Subject: delivery robot for hotels

Hello,

We sell and lease service equipment to hotels from a catalogue. Night porters spend hours carrying towels, snacks and parcels to rooms. We want a hotel delivery robot that drives itself, rides the lift and opens its locked bay only for the right guest. We expect to need 2,000 a year, and we aim for a build cost near €2,800.

It shares lifts with guests, so it must turn on the spot within a 560 mm circle, stay under 1,100 mm high and weigh at most 55 kg. It carries 10 kg. A carton 220 deep, 200 wide and 220 high must go in upright. It runs at 1 m/s on tile and carpet, stops within 0.5 m, and copes with 10-degree ramps, 10 mm door sills and 30 mm lift gaps. It must stay put on a ramp when its power fails, and never drive down stairs.

Guests will be careless. The door should open within 3 seconds, press on a trapped hand with no more than 50 N, and stand a 50 N push when shut. Drinks will be spilled on top. We also want an emergency stop to IEC 60204-1.

A charge must last 8 hours at an average of 55 W, and recharging may take 5 hours. Our docks are already installed. They give 29.2 V and 5 A through two spring pins with 2 mm tips, on the robot's centre line at 110 mm (negative) and 135 mm (positive) above the floor. The robot may dock up to 4 mm off.

Staff will drag it out of lifts by whatever they can hold, so one handhold at the rear must bear its whole weight. Our technicians work on site with hand tools and should change the battery in 15 minutes.

Processes and suppliers are up to you.

Regards,
Product manager, hotel equipment

# The design

I start with the ramp, because it sizes the drive. At the brief's limit the robot weighs 65 kg with its load, and 10° asks for 65 × 9.81 × sin 10° = 111 N. On a 170 mm wheel that is 4.7 N·m for each of two wheels, and 9.4 N·m to hold it with the power off. Bought 6.5 inch hub servo motors give 6 N·m rated and 12 peak. Each has a 6 N·m spring-applied brake, so the pair holds 12. They need no gearbox, belt or wheel bearings of mine, which suits the cost aim.

**Keeping two wheels on the floor**

The wheels stand on the robot's centre line, 380 mm apart. With the axle 100 mm off centre, a 500 mm body would sweep a 700 mm circle, and the limit is 560. Castors must then stand both ahead and behind. Each needs a swivel circle of 50 mm radius, so I put four at 167 mm fore and aft and 51 mm to each side, just inside the skirt.

A rigid axle between them fails at the foot of a ramp. The castors touch 153 mm ahead and 181 mm behind, so the drive wheels would hang 153 × 181 × tan 10° / 334 = 14.6 mm in the air. At the crest they must rise as much. I give them 18 mm of droop and 15 mm of rise.

Each motor sits in a milled aluminium carrier on two 12 mm rods, 88 mm apart. The wheel stands 44 mm outboard of the rods, so the ball bushes are long, 57 mm, to keep the carrier from jamming. Four springs of 2.2 N/mm, pressed 19 mm, give 167 N. With two 4 kg motors the wheels bear at least 245 N. My robot comes to 54 kg, so 64 kg loaded. It needs 109 N on the ramp, or a friction of 0.44. Stiffer springs would grip better, but they take load off the front castors, which keep the robot from pitching in a stop.

The castors stand too close together to resist roll. A 10 mm torsion bar joins the carriers, so that the wheels' wide track does it. A damper over each carrier calms the ride.

**Heavy below, light above**

The base is a sandwich: a 6 mm steel bottom plate and a 5 mm steel cover plate, 94 mm apart on turned posts and the guide rods. Pack and motor driver lie between them. On each side of the driver stands a 3.5 kg block of steel flat bar, 60 × 80 × 94 mm, as ballast against tipping. Two screws from below hold each block. The frame above is aluminium: 20 mm extruded uprights and laser-cut decks of 3 and 4 mm. Steel decks would be nearly three times as heavy, up where weight helps the robot to tip. Cast frames would need tooling and still need machining. Laser, brake and saw need almost none, which serves the cost aim.

From the base up come the power board, the computer, the bay, the door drive and the screen. The bay's floor lies at 543 mm and the top at 970.

**A door that stays inside the circle**

A hinged flap over a 245 mm opening would swing that far into the guest. A panel that lifts by the opening's 251 mm would reach about 1,140 mm, over the limit. So the door is a curved shell that turns round the column between the bay's liner and the outer shells. After 95° its trailing edge stands 135 mm from the centre line, clear of the bay's half width of about 123.

It hangs on an arm from two 6001 bearings above the bay, and its lower edge runs in an acetal groove. The groove also takes a guest's push at the foot. A self-locking worm gearmotor of 0.4 N·m and 66 rpm drives it ten to one, through an 18-tooth pinion and a sector of 180-tooth pitch. That gives about 3.6 N·m after losses. The 0.6 kg door, even if it dragged with its full weight in the groove at a friction of 0.3, would ask for 6 × 0.3 × 0.2 = 0.4 N·m. A spur gearmotor would run more freely but would need a separate lock. The motor's peak of 6 N·m is 30 N at the door's 199 mm radius, and 41 N at 147 mm, the smallest radius at which its brow shows. The door board reads encoder and current and backs the door off. Motor, plate and pinion drop out together after three screws, with the door left on.

**Skin and handhold**

At 2,000 a year I mould the skin, mostly in ABS 3 to 3.5 mm thick. Thermoformed shells have cheaper tools, but every boss, lug and rib would have to be glued in. Light ring and door track are each two identical halves, so each needs only one mould. The door is black polycarbonate.

The handhold is a pocket in the rear panel. A plastic pocket alone shouldn't carry 540 N, the robot's weight at the 55 kg limit, so a ledge of a 4 mm aluminium bracket lies on its roof, and the bracket's arms are screwed to the rear uprights. Just below the ledge two 3 mm screw holes leave 118 mm of its 124 mm width, and the stress there is 540 × 26 / (118 × 4² / 6) = 45 MPa.

A 6 mm sponge gasket, squeezed to 4 mm, seals the screen to the cap.

**Sensing, power and cables**

A laser scanner looks out through a slot above the light ring, and a depth camera looks through a window in the apron. Two rangers behind that window watch the floor about 490 mm ahead of the front castors. A stop from 1 m/s at 1.6 m/s² with 50 ms of delay takes 1/3.2 + 0.05 = 0.36 m. Four more rangers at the castors guard creeping and reversing.

The 25.6 V, 20 Ah pack holds 512 Wh. The cables that pass the bay climb at the rear, tied to the uprights and clear of the door. The motor leads have slack for the wheels' travel, and each skirt has its own inline plug.

**Building and service**

The base goes together from the bottom plate up, and drawing the cover plate down loads the springs. It's wired while its sides are open, then the skirts go on. Bay, head deck, door and door drive follow, then apron, cap, rear panel and shells. The side strips come last; they hide the shells' screws and pull off by hand. For the pack, the rear skirt comes off after two screws and the battery stop after two more, with their plugs. The pack, once unplugged, then slides out to the rear.

**Against the brief**

- Size: met, 500 mm across and 970 high, and at most 560 across with the rubber edge named below. Mass: 54 kg now. The edge takes it to about 55, so it must be weighed with the edge on and the ballast trimmed to the limit.
- Carton: met. At 200 mm wide the bay is 250 deep, and 243 mm is clear between sill and lamp. The 10 kg load is to be tested.
- Speed: met on tile. 1 m/s asks the wheels for 1 / 0.085 = 12 rad/s, and 200 W at 6 N·m allows 33. Carpet is to be tested.
- Ramps: motors and brakes suffice. Grip, in climbing and in holding, is to be tested, because at a ramp's foot the springs slacken and the wheels bear only about 117 N. The robot must slow to 0.3 m/s there.
- Sills and gaps: to be tested. A castor sinks 3.7 mm into a 30 mm gap. From rest against a sill I estimate a friction of up to 1.0 with the ballast, so it must take sills rolling, and back off first if it has stopped against one.
- Stopping: 0.36 m by calculation, to be tested on tile. Down a 10° ramp that stop would need a friction of 64 × (1.6 + 1.7) / 245 = 0.86, so the robot must keep to 0.3 m/s all the way down and brake at only 0.4 m/s², which needs 0.55. Stairs: to be tested.
- Running time: met with a new pack, 512 / 55 = 9.3 h. Below 8 × 55 / 512 = 86% of its capacity the pack must be replaced. Charging: 20 / 5 = 4 h plus the slow finish, to be tested with the robot asleep, as its own draw comes off the 5 A.
- Dock: contacts met, at 110 and 135 mm. Their flat faces reach 5.5 mm from the middle, and a 2 mm tip 4 mm off needs 5. Their reach to the pins past the rubber edge is to be tested.
- Door: met on time, 2.4 s, and on steady force, at most 41 N. The blow as it meets a hand, with the motor's inertia behind it, isn't shown. It must be measured, and the door closed more slowly if it tops 50 N. The 50 N push is to be tested.
- Spills, lifting by the handhold and the 15-minute battery change: to be tested.
- Emergency stop: missed on height and colour. The latching button sits beside the power button at 260 mm, close to the power board, and the standard asks for 600. It also asks for a yellow background, where mine is black. The brake release under the handhold, 900 mm up, also stops a running robot, but it doesn't latch. The latching button must move up into the rear panel, above 600 mm and on a yellow background, which takes longer leads. Two things have to be worked out for it: a flat seat in the round panel, between speaker, grip and shell, and a way past the bay for six leads with a plug of their own.
- Self-driving, lift and guest check: scanner, lift radio and touchscreen are in the model, and the worm keeps the door locked. The software and the link to each lift have still to be worked out.
- Cost: not costed. Suppliers' prices at 2,000 a year must be set against the €2,800 before release. Gearless bought wheels, sheet and stock sections, and shared moulds serve it.

Two more weak spots come from my own choices, and both stay open. There is no contact bumper, so the robot relies on its sensors. A switching rubber edge on each half of the skirt must trigger the stop, within the 30 mm that the turning circle leaves. It must keep clear of the sensors and leave a gap behind, so that the contacts still reach the dock's pins. How hard the robot then still hits a shin must be tested. The edge's section, its fixing to the skirt and its lead into the stop circuit have to be worked out. And when the robot is empty, I estimate that a level push of about 50 N at the screen begins to lift the front castors. Without the ballast about 30 N would do it. The blocks lie 121 mm ahead of the axle, and the rear castors touch 153 mm behind it after reversing, so their 7 kg add 7 × 9.81 × (121 + 153) / 957 = 20 N. Whether this suffices must be tested. The ballast also costs grip on ramps, where a friction of 0.40 would do without it, and with the rubber edge it puts 540 N on the handhold. If the ballast falls short, the base must be widened, at the expense of the 30 mm left for the rubber edge. The model below still lacks the rubber edge and the raised stop button, and I won't release it until it has both.

design.py (build123d, millimetres) builds the pieces and their assembly, and ends with product, the parts list, where each made piece names the folder of its shop programs. Its other words: bodies: what moves as one, the first standing still; joins: how the copies of a body hold; joints: a tree, each at 0 in the pose drawn; stops: copies that meet at the end of a range; loops: pins that close a linkage; couples: gears, screws, belts and cables; rolls: how it runs on the floor; springs: their two ends; order: each copy with the way it comes from, and how far; show: about six seconds of the product at work; along: threaded on before the wire is fixed; carries: the load of its use; yearly: how many are made in a year; spec: the ratings, loads, sizes and flows of such a product; drives: what moves each axis; tools: tool points with their payload; harnesses: wires and cables with their ends, holds and runs, cut to length. Part 1 of 4:

FILE: design.py
"""Hotel delivery robot: a round two-wheel base, a column with one bay behind a revolving door, and a screen in the cap.

The front looks toward -y. A bearing is an angle round the column, from the front toward +x.
"""
import functools
import math
from itertools import accumulate

from build123d import *


def polar(r, bearing, z=None):
    """The point at that radius and bearing."""
    x, y = r * math.sin(math.radians(bearing)), -r * math.cos(math.radians(bearing))
    return (x, y) if z is None else (x, y, z)


def slope(angle):
    return math.tan(math.radians(angle))


def corners(x, y, at=(0, 0)):
    """Four points, x and y to each side of a middle."""
    return [(at[0] + i * x, at[1] + j * y) for i in (1, -1) for j in (-1, 1)]


def placed(places, points):
    """A pattern of points at each of several places, in plan."""
    return [tuple((place * Pos(x, y)).position)[:2] for place in places for x, y in points]


# ---------------------------------------------------------------- skin
WALL, SEAM, TAPE, DRAFT = 3, 0.5, 0.1, 0.6
CORNER_R, SHUT_OFF = WALL / 2, 4  # inside corners between moulded walls, and the lean of edges at which a mould's halves meet
BASE_R, DRUM_R, HEIGHT = 250, 207, 970
BOSS_D, PILOT_D = 7.5, 2.8  # for 3.5 mm thread-forming screws

SKIRT_FOOT, SKIRT_TOP = 28, 205
SKIRT_LINE = [(BASE_R, SKIRT_TOP), (248, 145), (243, 80), (229, SKIRT_FOOT)]  # radius, height
SONAR_Z, RANGER_Z, SILL_EYE_Z, EYE_D = 154, 100, 76, 10
RANGER_SLOT = (36, 7)
RANGER_SEAT_Y, RANGER_PITCH, RANGER_EAR_T = -232, 50, 2
CONTACT_Z, CONTACT_D, CONTACT_HEAD, CONTACT_STUD = (110, 135), 12, 4, 16
DOCK_HOLE_D, DOCK_HOLE_Z = 5, 158
CONTACT_SEAT = (241.5, 244.5)  # inner and outer flat of the skirt's wall
LUG_BEARINGS, UNDER_LUG_BEARINGS, LUG_W, LUG_R = (-60, -20, 20, 60), (-44, 44), 18, 224  # over and under the cover plate
FOOT_LUG_BEARINGS, FOOT_LUG_R, SKIRT_POST_L = (-44, 44), 214, 45  # a key reaches their screws under the hem
SKIRT_HOLE_D, SKIRT_HOLE_BEARING, SKIRT_HOLE_Z = 8, 69, 197

RING_TOP, RING_TOP_R, RING_BORE_R, RING_WALL = 233, 247, 214, 3
RING_RIB_R, RING_RIB_Z, STRIP_Z, STRIP_W = 237, 212, 214, 10
RING_WELL_BEARINGS, RING_SLOT_L = (-75, -30, 30, 75), 5.7  # the outer wells' slots take up 1.2 of shrinkage error between them

SHELL_WALL, SHELL_FOOT = 3.5, 241  # the scanner looks out between ring and shell
SHELL_LINE = [(216.5, 900), (213.5, 620), (220, 400), (244, SHELL_FOOT)]
LIP_R, LIP_LAND = DRUM_R + 0.4, 0.8
BEVEL = [  # bearing and height of the bevel's inner edge, then of its outer edge
    (0, 394, 0, 345), (11, 404, 13, 357), (21, 434, 24, 393), (30, 486, 34, 458), (37, 550, 41, 535), (41.5, 615, 45, 610),
    (44.3, 712, 47.3, 710), (45.8, 785, 48.6, 783), (47, 818, 49.8, 814), (50, 839, 52.4, 833), (55.5, 851, 57, 844),
    (64, 862, 65, 855), (77, 875, 77, 868), (90, 881, 90, 874), (104, 878, 104, 871), (119, 866, 118, 860),
    (134, 826, 132.5, 821), (147, 767, 145.5, 762), (161, 729, 160, 722), (180, 718, 180, 710)]
SEAM_SCREW_Y, SEAM_PLATE, SINK_D = 7, (26, 14), 6.72  # countersinks for ISO 10642 M3
SEAM_SEATS = [(450, 213.5), (510, 211.2), (744, 209)]  # height and x of the flats behind the side strip
SIDE_STRIP_Z, SIDE_STRIP_W, SIDE_STRIP_T = (422, 772), 28, 2.2
PEG_D, PEG_OFFSET, PEG_GROMMET, PEG_NOTCH = 3.2, 14, 8, 13  # the strip's pegs push into grommets in the seam plates
PEG_SEATS = [(z + way * PEG_OFFSET, x) for (z, x), way in zip(SEAM_SEATS[::2], (-1, 1))]
SILL_SEAM, SILL_SEAM_W = BEVEL[5], 0.8  # a line across the bevel, level with the sill
SWITCH_NOTCH = (76, 36)
HOOP_RIBS = (297, 330)

SILL_Z, APRON_FOOT, APRON_HALF = 612, 378, 50
MOUTH_TOP, MOUTH_TIP, MOUTH_FOOT = (58, 453), (73, 439), 397  # half width and height
MOUTH_GAP, MOUTH_FLANGE = 1.2, 6
APRON_BOSSES, APRON_SEAT_Y = [(x, z) for x in (-90, 90) for z in (420, 505)], -165
SURROUND_Z, SURROUND_HALF, SURROUND_WALL = (585, 866), 60, 2.5
SURROUND_EDGE = [(135, SILL_Z + 0.5), (142, 712), (144.5, 800), (145, 870)]  # half width, height
SILL_SLOT, BRUSH_Z, BRUSH_HALF = (193, 200.2), (598, 608), 48  # the radii between which the door passes the sill
JAMB_PAD_Z, JAMB_PAD_BEARING, JAMB_PAD_HALF = (630, 770), 53.5, 3.5

CAP_Z, CAP_SLOPE, CAP_CROWN_R, CAP_EDGE_R = 936, 13.2, 1500, 6
CAP_SEAM_Z, CAP_SEAM_SLOPE, CAP_FOOT = 840, 21, 785
BROW_R, BROW_EAR, BROW_SIDE = 147, (91, -114), (148, -142)
BROW_WALL, BROW_CORNER_R = 2.8, 36
BROW_PARTING_Z = 881  # below it the trim's ends lean in by the draft
SCREEN_Y, SCREEN_Z, SCREEN_TILT, SCREEN_WINDOW = 54, 957, 11, (168, 108)
PLINTH, PLINTH_R, PLINTH_SLOPE, PLINTH_BLEND = (200, 138), 10, 30, 4
SCREEN_FRAME, SCREEN_GLASS = [[side + margin for side in SCREEN_WINDOW] for margin in (16, -5)]  # the gasket shows as a dark line round the glass
GASKET_T, GASKET_GAP = 6, 4  # free and squeezed: 23 to 43% over a gap of +-0.6, about 45 N on each of the cap's screws
DISH, DISH_DEPTH, DISH_TILT = (64, 130), 3, (-1.3, 5.8)  # a hollow to each side of the plinth, placed like the microphone
MICROPHONE_HOLE, MICROPHONE_TILT = 2, (2, 1)  # its place on the crown, as angles to the front and toward +x

PANEL_FOOT, PANEL_HALF = 695, 73
GRIP_Z, GRIP_W, GRIP_Y, GRIP_ROOF_FALL = (795, 906), (128, 156), 172, 5
GRIP_SLOT, GRIP_SLOT_Z = (112, 6), 884
GRIP_SCREWS, GRIP_FLOOR_SAG = [(-55, 893), (55, 893)], (9, 3)  # the floor is hollow, at the back wall and at the skin
GRIP_ROOF_RISE = GRIP_ROOF_FALL / (DRUM_R + 2 - GRIP_Y)
RELEASE_AT, RELEASE_L = (42, 185), 22  # the brake release lies under the grip's roof, at the fingers that push the robot
SOUND_X, SOUND_Z, SOUND_D = (-46, -19, 19, 46), 775, 13
PANEL_BOSSES, PANEL_SEAT_Y = [(x, z) for x in (-85, 85) for z in (760, 845)], 162
PANEL_BOSS_L, GUSSET_T, GUSSET_SLOPE = 35, 1.4, 40

DOOR_R, DOOR_WALL, DOOR_HALF, DOOR_TRAVEL = 199, 3.5, 50, 95  # its wall
DOOR_FOOT, DOOR_SHOULDER, DOOR_TOP, DOOR_EDGE_R = 534.5, 872, 888.5, 20
DOOR_FLANGE_R, DOOR_SCREW_R, DOOR_SCREW_Z, DOOR_SCREW_BEARINGS = 122, 132, DOOR_TOP + 1, (-28, 0, 28)
DOOR_GATE = polar(DOOR_SCREW_R + 6, 6)  # the sprue's stub lies under the cap

# ---------------------------------------------------------------- chassis
M3, M4, M4_COARSE, M5, M6 = 3.4, 4.5, 4.8, 5.5, 6.6  # clearance holes to ISO 273; tapped holes are drawn at 3, 4, 5 and 6
SHEET, DECK_T, PLATE_T, BOTTOM_T, CHAMFER = 3, 3, 5, 6, 0.5
ALU_T, ALU_BEND = 4, 5  # the column's sheet is aluminium, which keeps the centre of mass low
MID_SHEET, MID_ALU = SHEET / 2, ALU_T / 2
BOTTOM_Z, POST_D, POST_L, END_TAP = 85, 16, 94, 15
BOTTOM_TOP = BOTTOM_Z + BOTTOM_T
COVER_Z = BOTTOM_TOP + POST_L
COVER_TOP = COVER_Z + PLATE_T
BOTTOM_R, COVER_R = 232, 236
POSTS = corners(122, 185)  # the pack slides out between the rear pair
FOOT_LUG_Z = BOTTOM_Z - SKIRT_POST_L
SKIRT_POSTS = [polar(FOOT_LUG_R, about + b) for about in (0, 180) for b in FOOT_LUG_BEARINGS]

WHEEL_D, WHEEL_W, WHEEL_X, AXLE_D, AXLE_FLATS, AXLE_END = 170, 50, 190, 16, 14, 119
AXLE_Z, DROOP, RISE = WHEEL_D / 2, 18, 15
ROD_D, ROD_X, ROD_Y, ROD_SEAT, ROD_SEAT_PLAY = 12, 146, 44, 2, 0.04  # the rods stand in bored seats of both plates
RODS = corners(ROD_X, ROD_Y)
CARRIER, CARRIER_STEM, CARRIER_BAR, CARRIER_Z, CLAMP_Y, CLAMP_TAP = (30, 132, 55), 44, 16, 79, 15, 14
CARRIER_TOP = CARRIER_Z + CARRIER[2]
AXLE_CAP_T = 10
AXLE_SLOT = (AXLE_D + 0.1, AXLE_Z + AXLE_FLATS / 2 - CARRIER_Z)
BUSH_D, BUSH_L, BUSH_FLANGE, BUSH_HOLES, BUSH_SINK = 21, 57, (27, 42, 6), [(0, -16), (0, 16)], (7.5, 4.1)  # linear ball bush LMH12LUU
BUSH_Z = CARRIER_TOP - CARRIER_BAR - BUSH_FLANGE[2]
BUSH_SCREWS = [(0, s * ROD_Y + y) for s in (-1, 1) for _, y in BUSH_HOLES]
SEAT_T, BUFFER_T = 2, BUSH_Z - DROOP - BOTTOM_TOP
SPRING_Z = CARRIER_TOP + SEAT_T
# 2.2 N/mm each and 83 N a side. The drive wheels bear 257 N: enough to climb 10 degrees, and little enough for the weight to outdo the brakes' pitching moment
SPRING_WIRE, SPRING_D, SPRING_COILS, SPRING_FREE, SPRING_FITTED = 2.2, 30.2, 5, 68, COVER_Z - SPRING_Z
DAMPERS, DAMPER_D, DAMPER_BODY, DAMPER_FLANGE, DAMPER_HOLES = [(ROD_X, 0), (-ROD_X, 0)], 15, (-34, 41), (38, 18, 3), [(0, -14), (0, 14)]
DAMPER_ROD, DAMPER_COLLAR, DAMPER_STUD, DAMPER_TAP = (6, 121), (10, 3), (5, 10), 12  # diameter and length
DAMPER_SCREWS = [(x, y) for x, _ in DAMPERS for _, y in DAMPER_HOLES]

# The anti-roll bar lets the two wheels rise and droop together, and makes their track carry the column's roll
BAR_D, BAR_Y, BAR_ARM_X, BAR_END_X, BAR_END_Z, BAR_BEND = 10, -80, 106, 130.5, 66, 15
BAR_CLAMP, BAR_CLAMP_X, BAR_CLAMP_HOLES, BAR_CLAMP_SINK = (30, 37, 13.5), 75, [(0, -10), (0, 10)], (11, 7.5)  # DIN 3015-1 size 1A
BAR_Z = BOTTOM_Z - BAR_CLAMP[2]
BAR_ARM, BAR_TILT = math.hypot(BAR_Y, BAR_END_Z - BAR_Z), math.degrees(math.atan2(BAR_END_Z - BAR_Z, -BAR_Y))
BAR_CLAMP_SCREWS = [(s * BAR_CLAMP_X, BAR_Y + y) for s in (1, -1) for _, y in BAR_CLAMP_HOLES]
BAR_EYE_T, BAR_EYE_Z, BAR_EYE_SLOT, BAR_EYE_SCREWS, BAR_EYE_TAP = 6, (54, 113), (18, BAR_D + 0.3), [(-15.5, 106), (15.5, 106)], 12
BAR_EYE_X = ROD_X - CARRIER[0] / 2 - BAR_EYE_T

# The castors stand as far ahead and behind as their swivel circles allow
CASTORS, CASTOR_D, CASTOR_W, CASTOR_TRAIL, CASTOR_HOLE, CASTOR_PLATE_T = corners(51, 167), 65, 38, 14, (31, 22.5), 3
CASTOR_SCREWS = [p for at in CASTORS for p in corners(*CASTOR_HOLE, at)]

BATTERY, BATTERY_Y, PAD_T, STRAP_W, STRAP_T, BATTERY_PLAY = (220, 130, 82), 110, 2, 84, 2, 0.8
BATTERY_STOP_Y, BATTERY_STOP_W, BATTERY_PAD = BATTERY_Y + BATTERY[1] / 2, 190, (40, 12)
BATTERY_STOP_SCREWS = [(x, BATTERY_STOP_Y + 18) for x in (-50, 50)]
STRAP_SCREWS = corners(BATTERY[0] / 2 + 17, STRAP_W / 2 - 9, (0, BATTERY_Y))
DRIVER, DRIVER_Y, DRIVER_HOLES = (130, 97, 31), -138, corners(70, 38)
BALLAST, BALLAST_X, BALLAST_Y, BALLAST_HOLE_Y = (60, 94, 80), 127, -121, 25  # a block on each side of the driver, against tipping backward
BALLAST_SCREWS = corners(BALLAST_X, BALLAST_HOLE_Y, (0, BALLAST_Y))
SCANNER_Y, SCANNER_HOLES = -185, [(20, 0), (-20, 0)]
GROMMET_HOLE, TIE_POST_X, TIE_POST_L = 30, -21, 30
RIM_NOTCH = (20, 32)  # the lower sonar's lead slides in here with the skirt
RANGER_BODY, RANGER_WINDOW, RANGER_HOLES = (38, 10, 8), (39, 11), [(RANGER_PITCH / 2, 0), (-RANGER_PITCH / 2, 0)]
# Two rangers look down 59 ahead of the front castors, and two behind the rear ones. They guard creeping and reversing, 0.3 m/s, which stops in 43
CLIFF_PLACES, REAR_CLIFF_PLACES = [[Pos(polar(219, about + b, 0)) * Rot(0, 0, about + b) for b in (14, -14)] for about in (0, 180)]
CLIFF_SCREWS, REAR_CLIFF_SCREWS = placed(CLIFF_PLACES, RANGER_HOLES), placed(REAR_CLIFF_PLACES, RANGER_HOLES)
COVER_WINDOWS = [[(38, -198), (100, -176), (106, -84), (80, -84), (80, -146), (38, -146)],  # they save weight, which serves better as ballast below
                 [(170, -58), (200, -58), (182, -104), (146, -150), (166, -100)]]
COVER_WAYS = {"right brake": (-55, -32), "left brake": (5, -32), "drive": (60, -32), "bus": (45, -118), "sensors": (-45, -118),
              "charge": (-70, 180), "battery": (74, 180)}
TIE_POSTS = [(x + TIE_POST_X, y) for x, y in COVER_WAYS.values()]
SWITCH_Y, BUTTON_X, BUTTON_Z, BUTTON_D, STOP_D, REAR_RANGER_Z = 208, 28, 260, 16, 22, 239
STOP_HEAD = (30, 12, 30)  # diameter, height and neck: the mushroom stands 10 proud of the shell, inside the turning circle
BUTTONS = {"power": -BUTTON_X, "stop": 0}
SWITCH_SCREWS = [(-36, SWITCH_Y - 16), (36, SWITCH_Y - 16)]

BOARD_T, SPACER_L = 1.6, 8
POWER_BOARD, POWER_BOARD_Y, POWER_BOARD_HOLES = (190, 120), 50, corners(90, 55) + [(0, -55), (0, 55)]
DOOR_BOARD, DOOR_BOARD_Y, DOOR_BOARD_HOLES = (110, 60), 145, corners(50, 25)

# ---------------------------------------------------------------- column
PROFILE, PROFILE_PORT, PROFILE_TAP = 20, 5, 16
LOWER_UPRIGHTS = [(146, -85), (-146, -85), (100, 125), (-100, 125)]
UPPER_UPRIGHTS = [(146, -55), (-146, -55), (146, 85), (-146, 85)]
DECK_Y, DECK_POSTS = 10, corners(112, 65, (0, 10))
STAY_BEARINGS, STAY_W, STAY_GAP = (42, 90, 155), 24, 1
LOWER_DECK_Z = COVER_TOP + POST_L
LOWER_DECK_TOP = LOWER_DECK_Z + SHEET
COMPUTER, COMPUTER_HOLES, PORT_Z = (140, 110, 52), corners(76, 40), 15
RADIO, RADIO_X, RADIO_HOLES = (34, 76, 24), -110, [(0, -44), (0, 44)]

BAY, BAY_DECK_Z, LINER_FEET = (280, 245, 320), 526, 10  # long, wide, high
BAY_DECK_TOP, BAY_DECK_R = BAY_DECK_Z + ALU_T, 201.5
BAY_FLOOR = BAY_DECK_TOP + LINER_FEET + WALL
LINER_R, LINER_CUT_Y, LINER_MIDDLE = 185, -126, (0, -28)
LINER_BOSSES, LINER_GATE_WAY = corners(85, 82, LINER_MIDDLE), 10  # the cut end of the liner's sprue stands over a hole in the deck
BAY_WAYS = {"door": (80, 160), "screen": (-80, 160)}
TRACK_PLAY, TRACK_H, TRACK_SPAN, TRACK_START, TRACK_EAR_R, TRACK_EARS = 0.7, 12, 100, -52.5, 186, (10, 50, 90)
TRACK_SCREWS = [polar(TRACK_EAR_R, TRACK_START + k * TRACK_SPAN + b) for k in (0, 1) for b in TRACK_EARS]
APRON_BRACKET_SCREWS = [(x, -145) for x in (-75, -25, 25, 75)]
CAMERA_PITCH, CAMERA_TILT, CAMERA_KNEE_Z, CAMERA_DROP, CAMERA_TONGUE = 45, 15, 461, 22, 60  # it sees the floor from 0.4 m before the skirt
CAMERA_PLACE = Pos(0, APRON_SEAT_Y + MID_ALU, CAMERA_KNEE_Z) * Rot(90 + CAMERA_TILT, 0, 0) * Pos(0, -CAMERA_DROP, MID_ALU)
CAMERA_HOLES = [(CAMERA_PITCH / 2, 0), (-CAMERA_PITCH / 2, 0)]
CAMERA_CUTOUT = (116, 490)  # width and top
# Two floor rangers look down through the mouth, on to the drive wheels' tracks 490 ahead of the front castors; from 1 m/s the robot stops in 365
FLOOR_RANGER, FLOOR_RANGER_HOLES, FLOOR_TILT, FLOOR_SPLAY = (30, 12, 8), [(10, 0), (-10, 0)], 43, 19
WING, WING_KNEE, WING_DROP = (32, 22), (29, -127), 13  # the apron bracket's wings, which carry them
WING_PLACES = [Pos(s * WING_KNEE[0], WING_KNEE[1], BAY_DECK_Z - MID_ALU) * Rot(0, 0, s * FLOOR_SPLAY) for s in (1, -1)]
FLOOR_PLACES = [place * Rot(90 + FLOOR_TILT, 0, 0) * Pos(0, -WING_DROP, MID_ALU) for place in WING_PLACES]
SPEAKER_PITCH = 126
REAR_ARM_X, REAR_ARM_Y = UPPER_UPRIGHTS[2][0] + PROFILE / 2, UPPER_UPRIGHTS[2][1]
REAR_ARM_Z, REAR_ARM_SCREW_Z, REAR_WEB_X, REAR_WEB_FOOT, GRIP_LEDGE = (795, 858), (808, 838), 100, 750, (124, 191)

HEAD_DECK_Z, HEAD_DECK_R, HEAD_WAY = BAY_FLOOR + BAY[2], 185, (-108, 121)
HEAD_DECK_TOP = HEAD_DECK_Z + DECK_T
LINER_GAP = 1.5  # under the head deck; liner and uprights scatter by 1.15 at worst
LINER_H = HEAD_DECK_Z - BAY_DECK_TOP - LINER_GAP
LAMP_Y, LAMP_HOLES, LAMP_SOCKET_X = 42, [(-74, 0), (74, 0)], -58

# ---------------------------------------------------------------- door drive and screen mount
MODULE, PINION_TEETH, RACK_TEETH, BACKLASH, FACE_W = 1.5, 18, 180, 0.3, 8
PINION_X, MOTOR_SHAFT, MOTOR_FLAT = MODULE * (PINION_TEETH + RACK_TEETH) / 2, 6, 5.5
MOTOR_HOLES = corners(9, 16.5, (0, 7.5))
RACK_SPAN, RACK_BORE_R, RACK_WEB, RACK_SCREWS = (-18, 102), 116, 2.5, [polar(123, b) for b in (-12, 24, 60, 96)]
SPINDLE_D, SPINDLE_FLANGE, SPINDLE_SHOULDER, SPINDLE_SCREWS = 12, (40, 4), (16, 5), [polar(14.5, b) for b in (0, 120, 240)]
# The gears' centres are fixed by machined holes: for the spindle's pilot and the motor plate's dowels in the deck, for the hub and the rack's pegs in the arm
DECK_PILOT, RACK_PEG, RACK_PEGS, LOCATING_PLAY, PEG_PLAY = (12, 2.5), (3.5, 3), [polar(123, b) for b in (42, -5, 89)], 0.04, 0.1
# The middle peg stands in a round hole, the others in slots that point at it, so that the rack may shrink or grow by 1 to each side
PEG_SLOT_L = RACK_PEG[0] + 2
PEG_SLOTS = [Plane((x, y, 0), x_dir=Vector(x, y) - Vector(RACK_PEGS[0]), z_dir=(0, 0, 1)).location for x, y in RACK_PEGS[1:]]
# Motor, plate and pinion come out downward as one, by three screws from below; door and arm stay on
MOTOR_PLATE, MOTOR_PLATE_MIDDLE, MOTOR_PLATE_SCREWS = (47, 80), (6.5, 4), [(-9, -28), (23, -28), (23, 36)]
DOWEL, DOWEL_FIT, MOTOR_DOWELS = (4, 6), 0.02, [(7, -28), (23, 22)]  # ISO 2338, pressed in the plate and free in the deck
# The first dowel stands in a reamed hole, the second in a slot that points at it, so that their distance may be 0.5 out
DOWEL_SLOT_L = DOWEL[0] + DOWEL_FIT + 1
DOWEL_SLOT = Pos(PINION_X, 0) * Plane((*MOTOR_DOWELS[1], 0), x_dir=Vector(MOTOR_DOWELS[1]) - Vector(MOTOR_DOWELS[0]), z_dir=(0, 0, 1)).location
MOTOR_Z, PINION_WAY, SCREW_HEAD_WAY = HEAD_DECK_Z - SHEET, 34, 8
PINION_WASHER, PINION_FLOAT, SHAFT_TAP = (9, 3.2, 0.8), 0.1, 7  # ISO 7093, screwed against the shaft's end
GUARD_R, GUARD_WALL, GUARD_H, GUARD_FOOT, GUARD_HALF, GUARD_SCREWS = 143, 2.5, 17.5, 14, 60, [polar(151.5, b) for b in (-54, 0, 54)]
GUARD_HEEL_R = CORNER_R + GUARD_WALL
BEARING_D, BEARING_W, CLIP_GROOVE = 28, 8, (9, 1.15)  # 6001, DIN 6799
BEARING_SEAT, SHAFT_PLAY = BEARING_D - 0.02, 0.06
HUB_D, HUB_L, HUB_WAIST, HUB_FLANGE, HUB_SCREWS = 36, 24, 24, (60, 6), [polar(25, b) for b in (34, 154, 274)]
HUB_Z = HEAD_DECK_TOP + SPINDLE_SHOULDER[1]
CLIP_H = SPINDLE_SHOULDER[1] + HUB_L + 0.2
ARM_Z, ARM_T, ARM_R, ARM_SPAN = HUB_Z + HUB_FLANGE[1], 5, 140, (-35, 103)
ARM_TOP = ARM_Z + ARM_T
SENSOR_R, SENSOR_H, SENSOR_BEARINGS = 101, 8, (ARM_SPAN[0] + 2, ARM_SPAN[1] + DOOR_TRAVEL - 2)
SENSOR_PLACES = [Pos(polar(SENSOR_R, b, 0)) * Rot(0, 0, b + turn) for b, turn in zip(SENSOR_BEARINGS, (180, 0))]
SENSOR_HOLES = [(16, -5), (16, 5)]
SENSOR_SCREWS = placed(SENSOR_PLACES, SENSOR_HOLES)
# At each end of travel a steel flag under the arm covers a sensor's whole face, 1.5 above it; 4 is assured
FLAG, FLAG_T, FLAG_X, FLAG_HOLES = (36, 20), 1.5, -6, [(-19, -5.5), (-19, 5.5)]
FLAG_PLACES = [Rot(0, 0, -turn) * place for turn, place in zip((0, DOOR_TRAVEL), SENSOR_PLACES)]
FLAG_SCREWS = placed(FLAG_PLACES, FLAG_HOLES)
DOOR_STOPS = [polar(131, b) for b in (RACK_SPAN[0] - 2.3, RACK_SPAN[1] + DOOR_TRAVEL + 2.3)]

CAP_BOSS_X, CAP_SEATS = 60, [(-42, 910), (150, 932)]  # y and height
CAP_POSTS, CAP_POST_D, CAP_POST_TAP = [(-30, 148), (30, 148)], 10, 10
CAP_POST_L = CAP_SEATS[1][1] - HEAD_DECK_TOP - ALU_T
SPINDLE_L = CAP_SEATS[0][1] - ALU_T - HEAD_DECK_TOP
SPINDLE_SPIGOT, SIDE_POST = (8, 6), (-146, -10)
SCREEN_KNEE_Y, SCREEN_HOLES = 20, corners(60, 30, (0, 18))
PINION_Z = ARM_Z - FACE_W - 0.5
SHAFT_TOP = PINION_Z + FACE_W + PINION_FLOAT

# ---------------------------------------------------------------- sockets of bought units
PORTS = {"radio": (-60, -1), "sensors": (-36, -1), "camera": (-12, -1), "scanner": (14, -1), "bus": (45, -1),
         "screen": (-55, 1), "supply": (18, 1), "speaker": (50, 1)}  # x, and the computer's front or rear
MOTOR_PORT_X, MOTOR_SOCKET, SONAR_L, BUTTON_L, SPEAKER_H, SCREEN_CASE_W, STRIP_HALF = 48, (0, 57, -30), 18, 30, 36, 140, 88
BATTERY_SOCKETS, BATTERY_SOCKET_Z = {"power": 64, "data": 88}, 42  # on the rear face, where they are unplugged before the pack is drawn
DRIVER_SUPPLY_X, DRIVER_STOP_X, MICROPHONE_SOCKET = 10, -20, (26, -21, -26)
SONARS = [(-248, SONAR_Z), (-242, SILL_EYE_Z)]  # y and height of their faces


# ---------------------------------------------------------------- shared shapes
def facing_rear(y):
    """The upright plane at y, with its normal to the rear; its first axis is -x and its second z."""
    return Plane((0, y, 0), x_dir=(-1, 0, 0), z_dir=(0, 1, 0))


def facing_front(y):
    """The upright plane at y, with its normal to the front; its axes are x and z."""
    return Plane.XZ.offset(-y)


STANDING = (Align.CENTER, Align.CENTER, Align.MIN)
HANGING = (Align.CENTER, Align.CENTER, Align.MAX)
SCREEN_PLANE = Plane(Pos(0, SCREEN_Y, SCREEN_Z) * Rot(SCREEN_TILT, 0, 0))
CAP_SEAM_PLANE = Plane(Pos(0, 0, CAP_SEAM_Z) * Rot(CAP_SEAM_SLOPE, 0, 0))
CROWN_PLACE = Pos(0, 0, CAP_Z) * Rot(CAP_SLOPE, 0, 0)
MICROPHONE_PLANE = Plane(CROWN_PLACE * Pos(0, 0, -CAP_CROWN_R) * Rot(*MICROPHONE_TILT, 0) * Pos(0, 0, CAP_CROWN_R - WALL))
DISH_PLACES = [CROWN_PLACE * Pos(0, 0, -CAP_CROWN_R) * Rot(DISH_TILT[0], s * DISH_TILT[1], 0) * Pos(0, 0, CAP_CROWN_R) for s in (1, -1)]
RELEASE_PLANE = Plane((*RELEASE_AT, GRIP_Z[1] - (DRUM_R + 2 - RELEASE_AT[1]) * GRIP_ROOF_RISE), x_dir=(1, 0, 0), z_dir=(0, GRIP_ROOF_RISE, -1))


def turned(outline, half=180, about=0):
    """An outline of (radius, height) turned about z, half degrees to each side of a bearing."""
    with BuildPart() as body:
        with BuildSketch(Plane.XZ.rotated((0, 0, about - half - 90))):
            with BuildLine():
                Polyline(*outline, close=True)
            make_face()
        revolve(axis=Axis.Z, revolution_arc=2 * half)
    return body.part


def flared(line, bore_r, inset=0, half=100, about=0):
    """The solid between a bore and two tangent arcs through four points (radius, height), turned about z."""
    points = [(r - inset, z) for r, z in line]
    with BuildPart() as body:
        with BuildSketch(Plane.XZ.rotated((0, 0, about - half - 90))):
            with BuildLine():
                arc = ThreePointArc(*points[:3])
                TangentArc(*points[2:], tangent=arc % 1)
                Polyline(points[-1], (bore_r, points[-1][1]), (bore_r, points[0][1]), points[0])
            make_face()
        revolve(axis=Axis.Z, revolution_arc=2 * half)
    return body.part


def bosses(plane, points, length, within, bored_within):
    """Drafted screw bosses that stand on their seats in a plane and run into a wall; the pilots end at the wall."""
    with BuildPart() as pilots:
        with Locations(plane), Locations(*points):
            Cone(PILOT_D / 2, PILOT_D / 2 - length * slope(DRAFT), length, align=STANDING)
        add(bored_within, mode=Mode.INTERSECT)
    with BuildPart() as posts:
        with Locations(plane), Locations(*points):
            Cone(BOSS_D / 2, BOSS_D / 2 + length * slope(DRAFT), length, align=STANDING)
        add(within, mode=Mode.INTERSECT)
        add(pilots.part, mode=Mode.SUBTRACT)
    return posts.part


# ---------------------------------------------------------------- skirt and light ring
def skirt_lugs(r, bearings, z, up, seated=True):
    """Lugs that reach in from the wall and lie against the chassis."""
    with BuildPart() as lugs:
        for x, y in (polar(r, b) for b in bearings):
            for reach, grow in ((9, 0), (-60, 1.5)):
                with BuildSketch(facing_front(y + reach)), Locations((x, z + up * WALL / 2)):
                    Rectangle(LUG_W + 2 * grow, 2 + grow)
            loft()
            if seated:
                with BuildSketch(Plane.XY.offset(z)), Locations((x - 3.5, y - 22), (x + 3.5, y - 22)):  # two narrow ribs are the seat
                    Trapezoid(2.8, 60, 90 - DRAFT)
                extrude(amount=up * WALL)
        add(flared(SKIRT_LINE, 0, WALL / 2), mode=Mode.INTERSECT)
    return lugs.part


@functools.cache
def skirt_half():
    """The wall and lugs that both halves share, as the front one."""
    with BuildPart() as half:
        add(flared(SKIRT_LINE, 100))
        add(flared(SKIRT_LINE, 0, WALL, half=110), mode=Mode.SUBTRACT)
        split(bisect_by=facing_front(-SEAM / 2))
        add(skirt_lugs(LUG_R, LUG_BEARINGS, COVER_TOP, 1))
        add(skirt_lugs(LUG_R, UNDER_LUG_BEARINGS, COVER_Z - 0.1, -1, seated=False))
        add(skirt_lugs(FOOT_LUG_R, FOOT_LUG_BEARINGS, FOOT_LUG_Z, -1))
    return half.part


def lug_holes(about):
    return [polar(FOOT_LUG_R, about + b, FOOT_LUG_Z - WALL) for b in FOOT_LUG_BEARINGS]


def make_front_skirt(drilled=True):
    with BuildPart() as skirt:
        add(skirt_half())
        add(bosses(facing_front(RANGER_SEAT_Y), [(s * RANGER_PITCH / 2, RANGER_Z) for s in (-1, 1)], 20,
                   flared(SKIRT_LINE, 0, WALL / 2), flared(SKIRT_LINE, 0, WALL + 0.2)))
        with BuildSketch(facing_front(-230)):
            with Locations((0, SONAR_Z), (0, SILL_EYE_Z)):
                Circle(EYE_D / 2)
            with Locations((0, RANGER_Z)):
                SlotOverall(*RANGER_SLOT)
        extrude(amount=30, mode=Mode.SUBTRACT)
        if drilled:
            with Locations(*lug_holes(0)):
                Cylinder(M4 / 2, 10, mode=Mode.SUBTRACT)
            with Locations(Plane(polar(BASE_R, SKIRT_HOLE_BEARING, SKIRT_HOLE_Z), z_dir=polar(1, SKIRT_HOLE_BEARING, 0))):
                Cylinder(SKIRT_HOLE_D / 2, 10, mode=Mode.SUBTRACT)
    return skirt.part


def make_rear_skirt(drilled=True):
    inner, outer = CONTACT_SEAT
    with BuildPart() as pads:
        with Locations(facing_rear(inner)), Locations(*[(0, z) for z in CONTACT_Z]):
            Cylinder(9, 10, align=STANDING)
        add(flared(SKIRT_LINE, 0, WALL / 2, about=180), mode=Mode.INTERSECT)
    with BuildPart() as skirt:
        add(skirt_half().rotate(Axis.Z, 180))
        add(pads.part)
        with Locations(facing_rear(inner)), Locations(*[(0, z) for z in CONTACT_Z]):
            Cylinder(M5 / 2, 20, mode=Mode.SUBTRACT)
        with Locations(facing_rear(outer)), Locations(*[(0, z) for z in CONTACT_Z]):
            Cylinder(CONTACT_D / 2 + 0.4, 6, align=STANDING, mode=Mode.SUBTRACT)
        with Locations(facing_rear(inner)), Locations((0, DOCK_HOLE_Z)):
            Cylinder(DOCK_HOLE_D / 2, 20, mode=Mode.SUBTRACT)
        if drilled:
            with Locations(*lug_holes(180)):
                Cylinder(M4 / 2, 10, mode=Mode.SUBTRACT)
    return skirt.part


RING_SCREWS = [polar(LUG_R, about + b) for about in (0, 180) for b in RING_WELL_BEARINGS]


def make_light_ring():
    """Half of the opal diffuser, so that it comes off sideways."""
    under, foot = RING_TOP - RING_WALL, COVER_TOP
    with BuildPart() as ring:
        with BuildSketch(Plane.XZ.rotated((0, 0, 180.02))) as section:
            Polygon((BASE_R, SKIRT_TOP + 0.3), (BASE_R, SKIRT_TOP + 1.8), (RING_TOP_R, RING_TOP), (RING_BORE_R, RING_TOP), (RING_BORE_R + 0.1, under),
                    (RING_RIB_R - 1.5, under), (RING_RIB_R - 1.2, RING_RIB_Z), (RING_RIB_R, RING_RIB_Z), (RING_RIB_R + 0.3, under),
                    (RING_TOP_R - RING_WALL + 0.3, under), (BASE_R - RING_WALL, SKIRT_TOP + 0.3), align=None)
            fillet(section.vertices().sort_by_distance((RING_TOP_R, RING_TOP))[0], 4)
            fillet(section.vertices().sort_by_distance((RING_TOP_R - RING_WALL, under))[0], 1)
        revolve(axis=Axis.Z, revolution_arc=179.96)
        with Locations(*[polar(LUG_R, b, foot) for b in RING_WELL_BEARINGS]):  # screw wells
            Cone(6.4, 7, under - foot + 0.5, align=STANDING)
            with Locations((0, 0, RING_WALL)):
                Cone(4.4, 5, RING_TOP - foot, align=STANDING, mode=Mode.SUBTRACT)
        with BuildSketch(Plane.XY.offset(foot)):
            first, *middle, last = [polar(LUG_R, b) for b in RING_WELL_BEARINGS]
            add(holes((M4_COARSE, middle)))
            with Locations(first, last):
                SlotOverall(RING_SLOT_L, M4_COARSE)
        extrude(amount=RING_WALL, mode=Mode.SUBTRACT)
    return ring.part


# ---------------------------------------------------------------- column shells
@functools.cache
def shell_radius(z):
    waist = Edge.make_three_point_arc(*SHELL_LINE[:3])
    arc = waist if z > SHELL_LINE[2][1] else Edge.make_tangent_arc(SHELL_LINE[2], waist % 1, SHELL_LINE[3])
    return arc.arc_center.X - math.sqrt(arc.radius ** 2 - (z - arc.arc_center.Y) ** 2)


def bevel_faces(about, inset):
    """The bevel round a shell's upper edge, inset into the wall, and the narrow land that ends it on the drum."""
    rows = sorted({(turn + s * a, z, turn + s * b, h) for a, z, b, h in BEVEL for s in (1, -1) for turn in (0, 360)})
    rows = [row for row in rows if abs(row[0] - about) < 125]
    inner = [Vector(polar(LIP_R + LIP_LAND, a, z)) for a, z, _, _ in rows]
    outer = [Vector(polar(shell_radius(h), b, h)) for _, _, b, h in rows]
    run = [0, *accumulate((b - a).length for a, b in zip(outer, outer[1:]))]
    along = [outer[min(k + 1, len(rows) - 1)] - outer[max(k - 1, 0)] for k in range(len(rows))]
    sunk = [(a - b).cross(t).normalized() * inset for a, b, t in zip(inner, outer, along)]
    radial = [Vector(p.X, p.Y).normalized() * 3 for p in inner]

    def ruled(first, second):
        return Face.make_surface_from_curves(Edge.make_spline(first, parameters=run), Edge.make_spline(second, parameters=run))

    return (ruled([a + (a - b) * 0.45 + s for a, b, s in zip(inner, outer, sunk)], [b + (b - a) * 0.45 + s for a, b, s in zip(inner, outer, sunk)]),
            ruled([p - r for p, r in zip(inner, radial)], [p + r for p, r in zip(inner, radial)]))


def below(solid, face):
    """The part of a solid under a face that cuts right through it."""
    sides = solid.split(face, keep=Keep.ALL)
    return min(sides, key=lambda side: min(v.Z for v in side.vertices()))


@functools.cache
def shell_body(about, inset=0):
    """A shell's outer body, or with an inset the room in it."""
    bevel, land = bevel_faces(about, inset)
    body = below(flared(SHELL_LINE, LIP_R - inset / 3, inset, 94 + inset, about).solid(), bevel)
    return body if inset else below(body, land)


SEAM_SCREWS = [(s * (shell_radius(z) - 0.4), y, z) for y in (-SEAM_SCREW_Y, SEAM_SCREW_Y) for z, _ in SEAM_SEATS for s in (1, -1)]


def make_shell(about, drilled):
    side = 1 if about else -1
    countersunk = turned([(0, -6), (M3 / 2, -6), (M3 / 2, (M3 - SINK_D) / 2), (SINK_D / 2, 0), (SINK_D / 2, 2), (0, 2)])
    with BuildPart() as inside:
        for z, x in SEAM_SEATS:
            with Locations(*[Pos(s * x, side * SEAM_PLATE[0] / 2, z) * Rot(0, 0, 90 - 90 * s + s * side * DRAFT) for s in (1, -1)]):
                Box(10, 60, SEAM_PLATE[1] + 2, align=(Align.MIN, Align.CENTER, Align.CENTER))
        for z in HOOP_RIBS:
            r = shell_radius(z)
            add(turned([(r - 12, z - 0.55), (r, z - 1.1), (r, z + 1.1), (r - 12, z + 0.55)], 93, about))
        add(flared(SHELL_LINE, 0, WALL / 2, about=about), mode=Mode.INTERSECT)
    with BuildPart() as shell:
        add(shell_body(about))
        add(shell_body(about, SHELL_WALL), mode=Mode.SUBTRACT)
        add(inside.part)
        split(bisect_by=facing_rear(SEAM / 2) if about else facing_front(-SEAM / 2))
        with BuildSketch(Plane.YZ), Locations(*[(0, z) for z, _ in PEG_SEATS]):
            Circle(PEG_NOTCH / 2)
        extrude(amount=BASE_R, both=True, mode=Mode.SUBTRACT)
        if about:
            with BuildSketch(facing_rear(200)), Locations((0, SHELL_FOOT)):
                RectangleRounded(SWITCH_NOTCH[0], 2 * SWITCH_NOTCH[1], 4)
            extrude(amount=60, mode=Mode.SUBTRACT)
        else:
            a, z, b, h = SILL_SEAM
            for s in (1, -1):
                inner, outer = Vector(polar(LIP_R + LIP_LAND, s * a, z)), Vector(polar(shell_radius(h), s * b, h))
                with Locations(Plane((inner + outer) / 2, x_dir=(outer - inner).cross(Vector(0, 0, 1)), z_dir=outer - inner)):
                    Box(SILL_SEAM_W, SILL_SEAM_W, (outer - inner).length + 6, rotation=(0, 0, 45), mode=Mode.SUBTRACT)
        if drilled:
            with Locations(*[Plane(p, z_dir=(p[0], 0, 0)) for p in SEAM_SCREWS if p[1] * side > 0]):
                add(countersunk, mode=Mode.SUBTRACT)
    return shell.part


def make_front_shell(drilled=True):
    return make_shell(0, drilled)


def make_rear_shell(drilled=True):
    return make_shell(180, drilled)


def strip_outline(inset):
    low, high = SIDE_STRIP_Z
    with BuildPart() as prism:
        with BuildSketch(Plane.YZ.offset(210)), Locations((0, (low + high) / 2)):
            SlotOverall(high - low - 2 * inset, SIDE_STRIP_W - 2 * inset, rotation=90)
        extrude(amount=15, taper=-3 if inset else 1.5)
    return prism.part


def make_side_strip():
    """Covers the shells' seam and its screws, and pulls off by hand."""
    with BuildPart() as hollow:
        add(strip_outline(5))
        add(flared(SHELL_LINE, 0, 0.6 - SIDE_STRIP_T, 12, 90), mode=Mode.SUBTRACT)
    with BuildPart() as strip:
        add(strip_outline(0))
        add(flared(SHELL_LINE, 0, -SIDE_STRIP_T, 12, 90), mode=Mode.INTERSECT)
        add(flared(SHELL_LINE, 0, -TAPE, 12, 90), mode=Mode.SUBTRACT)
        add(hollow.part, mode=Mode.SUBTRACT)
        for z, x in PEG_SEATS:
            tip, r = x - SHEET - 3, PEG_D / 2
            length = shell_radius(z) + 1 - tip
            with Locations(Plane((tip, 0, z), z_dir=(1, 0, 0))):
                add(turned([(0, 0), (r - 0.6, 0), (r, 1), (r + length * slope(DRAFT), length), (0, length)]))
    return strip.part


# ---------------------------------------------------------------- apron, door and rear panel
def drum(inset, low, high, half=89):
    return turned([(0, low), (DRUM_R - inset, low), (DRUM_R - inset, high), (0, high)], half)


def mouth(grow):
    """The smiling opening in the apron, as a prism."""
    (top_x, top_z), (tip_x, tip_z) = MOUTH_TOP, MOUTH_TIP
    with BuildPart() as prism:
        with BuildSketch(facing_front(-170)) as outline:
            with BuildLine():
                Polyline((-tip_x, tip_z), (-top_x, top_z), MOUTH_TOP, MOUTH_TIP)
                ThreePointArc(MOUTH_TIP, (0, MOUTH_FOOT), (-tip_x, tip_z))
            make_face()
            tips, tops = outline.vertices().group_by(Axis.Y)
            fillet(tops, 14)
            fillet(outline.vertices().group_by(Axis.Y)[0], 3)
            if grow:
                offset(amount=grow)
        extrude(amount=50)
    return prism.part


def make_apron():
    with BuildPart() as apron:
        with BuildSketch(Plane.XZ.rotated((0, 0, -APRON_HALF - 90))), Locations((DRUM_R, APRON_FOOT)):
            Rectangle(WALL, SILL_Z - APRON_FOOT, align=(Align.MAX, Align.MIN))
        revolve(axis=Axis.Z, revolution_arc=2 * APRON_HALF)
        add(mouth(0), mode=Mode.SUBTRACT)
        add(bosses(facing_front(APRON_SEAT_Y), APRON_BOSSES, 30, drum(WALL / 2, APRON_FOOT, SILL_Z), drum(WALL + 0.2, APRON_FOOT, SILL_Z)))
    return apron.part


def make_mouth_cover():
    """The window of depth camera and floor rangers."""
    with BuildPart() as flange:
        add(mouth(MOUTH_FLANGE))
        add(drum(WALL + TAPE, APRON_FOOT, SILL_Z), mode=Mode.INTERSECT)
    with BuildPart() as hollow:
        add(mouth(-2.9))
        add(drum(2.3, APRON_FOOT, SILL_Z), mode=Mode.INTERSECT)
    with BuildPart() as cover:
        add(mouth(-MOUTH_GAP))
        add(drum(0.3, APRON_FOOT, SILL_Z), mode=Mode.INTERSECT)
        add(flange.part)
        add(drum(WALL + 2, APRON_FOOT, SILL_Z), mode=Mode.SUBTRACT)
        add(hollow.part, mode=Mode.SUBTRACT)
    return cover.part


SURROUND_LINE = [(DRUM_R - WALL - TAPE, SURROUND_Z[0]), (DRUM_R - WALL - TAPE, SILL_Z - 1), (DRUM_R - WALL - 1.5, SURROUND_Z[1])]


def make_door_surround():
    """The black reveal between the door and the white edges round it."""
    with BuildPart() as surround:
        add(turned(SURROUND_LINE + [(r - SURROUND_WALL, z) for r, z in SURROUND_LINE[::-1]], SURROUND_HALF))
        lip, wall = SILL_SLOT[1], SURROUND_LINE[1][0] - 1
        add(turned([(lip, SILL_Z - 2), (wall, SILL_Z - 2.2), (wall, SILL_Z), (lip, SILL_Z - 0.2)], BRUSH_HALF))
        with BuildSketch(facing_front(-100)):
            Polygon(*SURROUND_EDGE, *[(-x, z) for x, z in SURROUND_EDGE[::-1]], align=None)
        extrude(amount=120, mode=Mode.SUBTRACT)
    return surround.part


def make_sill_brush():
    """Drawn as the shut door bends its pile; with the door open it spans the slot"""
    back, door = SURROUND_LINE[0][0] - SURROUND_WALL, DOOR_R - 0.4
    return turned([(door, BRUSH_Z[0]), (back, BRUSH_Z[0]), (back, BRUSH_Z[1]), (door, BRUSH_Z[1])], BRUSH_HALF)


def make_jamb_pad():
    """Both halves of the reclosable strip that holds a leg of the surround to the front shell"""
    (foot_r, foot), (top_r, top) = SURROUND_LINE[1:]
    low, high = JAMB_PAD_Z
    inner = [(foot_r + (top_r - foot_r) * (z - foot) / (top - foot), z) for z in (high, low)]
    with BuildPart() as pad:
        add(turned(inner + [(BASE_R, low), (BASE_R, high)], JAMB_PAD_HALF))
        add(flared(SHELL_LINE, 0, SHELL_WALL), mode=Mode.INTERSECT)
    return pad.part


def door_body(inset, half, foot=DOOR_FOOT):
    """The drum with a rounded brow of which the door is a sector."""
    corner = (DOOR_R - inset - (DOOR_SHOULDER - DOOR_FOOT) * slope(DRAFT), DOOR_SHOULDER - 0.75 * inset)
    with BuildPart() as body:
        with BuildSketch(Plane.XZ.rotated((0, 0, -half - 90))) as section:
            Polygon((0, foot), (DOOR_R - inset + (DOOR_FOOT - foot) * slope(DRAFT), foot), corner, (BROW_R, DOOR_TOP - inset), (0, DOOR_TOP - inset), align=None)
            fillet(section.vertices().sort_by_distance(corner)[0], DOOR_EDGE_R - inset)
        revolve(axis=Axis.Z, revolution_arc=2 * half)
    return body.part


def door_edge(side):
    """The plane of an upright edge, which leans in by the draft."""
    return Plane(polar(DOOR_R, side * DOOR_HALF, DOOR_TOP), z_dir=polar(1, side * (DOOR_HALF + 90), slope(DRAFT)))


def make_door():
    with BuildPart() as door:
        add(door_body(0, DOOR_HALF + 3))
        add(door_body(DOOR_WALL, DOOR_HALF + 6, DOOR_FOOT - 1), mode=Mode.SUBTRACT)
        for s in (1, -1):
            split(bisect_by=door_edge(s), keep=Keep.BOTTOM)
        with Locations((0, 0, DOOR_TOP)):
            Cylinder(DOOR_FLANGE_R, 20, mode=Mode.SUBTRACT)
        with Locations(*[polar(DOOR_SCREW_R, b, ARM_TOP) for b in DOOR_SCREW_BEARINGS]):
            Cone(4.6, 4.8, DOOR_TOP - ARM_TOP - 1, align=STANDING)
            Cone(4.4, 4.2, DOOR_SCREW_Z - ARM_TOP, align=STANDING)
            Cylinder(M4 / 2, 30, mode=Mode.SUBTRACT)
        with Locations((*DOOR_GATE, DOOR_SCREW_Z)):
            Cone(2.8, 2.5, 2, align=HANGING)
    return door.part


def panel_drum(inset, half=89):
    """The drum at the rear, leaning in to meet the cap."""
    return turned([(0, PANEL_FOOT - 60), (DRUM_R + 0.3 - inset, PANEL_FOOT - 60), (DRUM_R - 1.8 - inset, HEIGHT + 10), (0, HEIGHT + 10)], half, 180)

def grip_pocket(grow):
    """The hand grip's recess: a roof, and a hollow floor that slopes out."""
    (low, high), (narrow, wide) = GRIP_Z, GRIP_W
    sections = (GRIP_Y - grow, grow - 7, low + 34 - 0.4 * grow), (DRUM_R + 2, grow, low - 2 - 1.5 * grow)
    with BuildPart() as pocket:
        for (y, side, floor), sag in zip(sections, GRIP_FLOOR_SAG):
            roof = high + grow - (DRUM_R + 2 - y) * GRIP_ROOF_RISE
            with BuildSketch(facing_rear(y)) as outline:
                with BuildLine():
                    arc = ThreePointArc((-narrow / 2 - side, floor + sag), (0, floor), (narrow / 2 + side, floor + sag))
                    Polyline(arc @ 1, (wide / 2 + side, roof), (-wide / 2 - side, roof), arc @ 0)
                make_face()
                fillet(outline.vertices(), 8 + grow)
        loft()
        fillet(pocket.faces().sort_by(Axis.Y)[0].edges(), CORNER_R + grow)
    return pocket.part


def panel_gussets():
    """Upright ribs that brace the rear panel's bosses against a pull on the grip."""
    with BuildPart() as ribs:
        for at in PANEL_BOSSES:
            for reach in (2, PANEL_BOSS_L):
                with BuildSketch(facing_rear(PANEL_SEAT_Y + reach)), Locations(at):
                    Rectangle(GUSSET_T + 2 * reach * slope(DRAFT), BOSS_D + 2 * reach * slope(GUSSET_SLOPE))
            loft()
        with Locations(facing_rear(PANEL_SEAT_Y)), Locations(*PANEL_BOSSES):
            Cylinder(BOSS_D / 2 - 1, PANEL_BOSS_L, align=STANDING, mode=Mode.SUBTRACT)
        add(panel_drum(WALL / 2), mode=Mode.INTERSECT)
    return ribs.part


def make_rear_panel(drilled=True):
    with BuildPart() as room:
        add(panel_drum(WALL))
        add(grip_pocket(WALL), mode=Mode.SUBTRACT)
        fillet(room.edges(Select.NEW), CORNER_R)
    with BuildPart() as panel:
        add(panel_drum(0, PANEL_HALF))
        split(bisect_by=Plane.XY.offset(PANEL_FOOT))
        split(bisect_by=CAP_SEAM_PLANE.offset(-SEAM), keep=Keep.BOTTOM)
        add(room.part, mode=Mode.SUBTRACT)
        add(grip_pocket(0), mode=Mode.SUBTRACT)
        with BuildSketch(Plane.YZ):  # under the shell its sides are cut back for the bracket's screws
            y, z = REAR_ARM_Y + 12, REAR_ARM_SCREW_Z[1] + 10
            Polygon((0, 0), (y, 0), (y, z), (0, z + 12), align=None)
        extrude(amount=BASE_R, both=True, mode=Mode.SUBTRACT)
        with BuildSketch(facing_rear(GRIP_Y - 5)):
            with Locations(*[(x, SOUND_Z) for x in SOUND_X]):
                Circle(SOUND_D / 2)
            with Locations((0, GRIP_SLOT_Z)):  # warm air leaves here
                SlotOverall(*GRIP_SLOT)
        extrude(amount=50, mode=Mode.SUBTRACT)
        add(bosses(facing_rear(PANEL_SEAT_Y), PANEL_BOSSES, PANEL_BOSS_L, panel_drum(WALL / 2), panel_drum(WALL + 0.2)))
        add(panel_gussets())
        with Locations(facing_rear(PANEL_SEAT_Y)), Locations(*GRIP_SCREWS):  # two screws tie the grip's back wall to the bracket
            Cone(BOSS_D / 2 - 0.4, BOSS_D / 2 - 0.2, GRIP_Y - PANEL_SEAT_Y - 1, align=STANDING)
            Cone(M3 / 2 + 0.1, M3 / 2, GRIP_Y - PANEL_SEAT_Y, align=STANDING, mode=Mode.SUBTRACT)
        if drilled:
            with Locations(RELEASE_PLANE):
                Cylinder(BUTTON_D / 2 + 0.1, 10, mode=Mode.SUBTRACT)
    return panel.part


# ---------------------------------------------------------------- cap
def dish(inset):
    """The barrel that scoops a hollow out of the crown, which it meets at z = 0."""
    across, along = [1 / (8 * DISH_DEPTH / side ** 2 - 1 / CAP_CROWN_R) + inset for side in DISH]
    floor, reach = -DISH_DEPTH - inset, DISH[1] * 0.7
    edge = floor + along - math.sqrt(along ** 2 - reach ** 2)
    with BuildPart() as barrel:
        with BuildSketch(Plane.YZ):
            with BuildLine():
                arc = ThreePointArc((-reach, edge), (0, floor), (reach, edge))
                Polyline(arc @ 1, (reach, 10), (-reach, 10), arc @ 0)
            make_face()
        axis = Axis((0, 0, floor + across), (0, 1, 0))
        revolve(axis=axis, revolution_arc=24)
    return barrel.part.rotate(axis, -12)


@functools.cache
def cap_body(inset):
    """The cap's outer body, or with an inset the room in it: a drum under a crowned slope, with the screen's plinth between two hollows."""
    foot, reach = CAP_FOOT - 60, 280
    with BuildPart() as crown:
        with BuildSketch(Plane.YZ):
            with BuildLine():
                r = CAP_CROWN_R - inset
                edge = (-reach, math.sqrt(r * r - reach * reach) - CAP_CROWN_R)
                RadiusArc(edge, (0, -inset), r)
                Polyline((0, -inset), (0, -300), (-reach, -300), edge)
            make_face()
        revolve(axis=Axis.Z)
    with BuildPart() as plinth:
        with BuildSketch(SCREEN_PLANE.offset(-inset)):
            RectangleRounded(PLINTH[0] - 1.2 * inset, PLINTH[1] - 1.2 * inset, PLINTH_R - 0.6 * inset)
        with BuildSketch(SCREEN_PLANE.offset(-inset - 30)):
            spread = 30 * slope(PLINTH_SLOPE) - 0.6 * inset
            RectangleRounded(PLINTH[0] + 2 * spread, PLINTH[1] + 2 * spread, PLINTH_R + spread)
        loft()
        fillet(plinth.faces().sort_by(Axis(SCREEN_PLANE.origin, SCREEN_PLANE.z_dir))[-1].edges(), max(PLINTH_BLEND - inset, CORNER_R))
    with BuildPart() as body:
        with Locations(Location((0, 0, foot), (0, 0, -90))):
            Cone(DRUM_R - inset + 60 * slope(DRAFT), DRUM_R - inset - 220 * slope(DRAFT), 280, align=STANDING)
        add(crown.part.moved(CROWN_PLACE), mode=Mode.INTERSECT)
        rim = [e for e in body.edges() if e.bounding_box().min.Z > CAP_FOOT and math.hypot((e @ 0.5).X, (e @ 0.5).Y) > DRUM_R - 10]
        fillet(rim, CAP_EDGE_R - inset)
        with Locations(*DISH_PLACES):
            add(dish(inset), mode=Mode.SUBTRACT)
        add(plinth.part)
        if not inset:
            fillet(body.edges(Select.NEW), PLINTH_BLEND)
    return body.part


def door_opening(grow=0, draft=DRAFT):
    """Where the door shows through the cap: a brow between two ears, widening upward by the draft."""
    with BuildPart() as opening:
        for z in (CAP_FOOT - 100, HEIGHT):
            g = grow + (z - DOOR_TOP) * slope(draft)
            (ear_x, ear_y), (side_x, side_y) = (BROW_EAR[0], BROW_EAR[1] + 1.2 * g), (BROW_SIDE[0] + g, BROW_SIDE[1] + g)
            with BuildSketch(Plane.XY.offset(z)) as outline:
                with BuildLine():
                    ThreePointArc((-ear_x, ear_y), (0, g - BROW_R), (ear_x, ear_y))
                    Polyline((ear_x, ear_y), (side_x, side_y), (side_x, -290 - g), (-side_x, -290 - g), (-side_x, side_y), (-ear_x, ear_y))
                make_face()
                fillet(outline.vertices().group_by(Axis.Y)[1], BROW_CORNER_R + g)
                fillet(outline.vertices().group_by(Axis.Y)[-1], 18 + g)
        loft()
    return opening.part


def screen_opening():
    with BuildPart() as opening:
        for lift in (-WALL - 1, 1):
            with BuildSketch(SCREEN_PLANE.offset(lift)):
                RectangleRounded(SCREEN_WINDOW[0] + 0.6 * (lift + WALL), SCREEN_WINDOW[1] + 0.6 * (lift + WALL), 2)
        loft()
    return opening.part


def microphone_hole():
    with BuildPart() as hole:
        with Locations(MICROPHONE_PLANE.origin):
            Cylinder(MICROPHONE_HOLE / 2, 4 * WALL)
    return hole.part


def make_screen_gasket():
    """Soft closed-cell EPDM sponge, which keeps spills out between the screen and the cap."""
    with BuildPart() as gasket:
        with BuildSketch():
            RectangleRounded(*SCREEN_FRAME, 6)
            RectangleRounded(*SCREEN_GLASS, 2, mode=Mode.SUBTRACT)
        extrude(amount=GASKET_T)
    return gasket.part


def cap_bosses():
    # they carry the screen bracket
    return [bosses(Plane.XY.offset(z), [(-CAP_BOSS_X, y), (CAP_BOSS_X, y)], 35, cap_body(WALL / 2), cap_body(WALL + 0.2)) for y, z in CAP_SEATS]


def make_top_cap():
    with BuildPart() as cap:
        add(cap_body(0))
        split(bisect_by=CAP_SEAM_PLANE)
        add(cap_body(WALL), mode=Mode.SUBTRACT)
        add(door_opening(), mode=Mode.SUBTRACT)
        add(screen_opening(), mode=Mode.SUBTRACT)
        add(microphone_hole(), mode=Mode.SUBTRACT)
        add(cap_bosses())
    return cap.part


def make_brow_trim():
    """Lines the cap's edge over the door, and comes down to 2 mm above the turning brow."""
    r = DRUM_R - 0.3 - (BROW_PARTING_Z - CAP_FOOT) * slope(DRAFT)
    ends = [(r + (z - BROW_PARTING_Z) * slope(DRAFT), z) for z in (CAP_FOOT, HEIGHT)]
    with BuildPart() as trim:
        add(door_opening(-TAPE))
        add(cap_body(0.3), mode=Mode.INTERSECT)
        split(bisect_by=Plane.XY.offset(SURROUND_Z[1] + SEAM))
        add(door_opening(-BROW_WALL, -DRAFT), mode=Mode.SUBTRACT)
        add(door_body(-2, 85), mode=Mode.SUBTRACT)
        add(turned([(0, CAP_FOOT), *ends, (0, HEIGHT)], 85), mode=Mode.INTERSECT)
    return trim.part


# ---------------------------------------------------------------- sheet metal
def shifted(points, x=0, y=0):
    return [(u + x, v + y) for u, v in points]


def holes(*groups):
    """A sketch of round holes from (diameter, points) groups."""
    with BuildSketch() as sketch:
        for d, points in groups:
            with Locations(*points):
                Circle(d / 2)
    return sketch.sketch
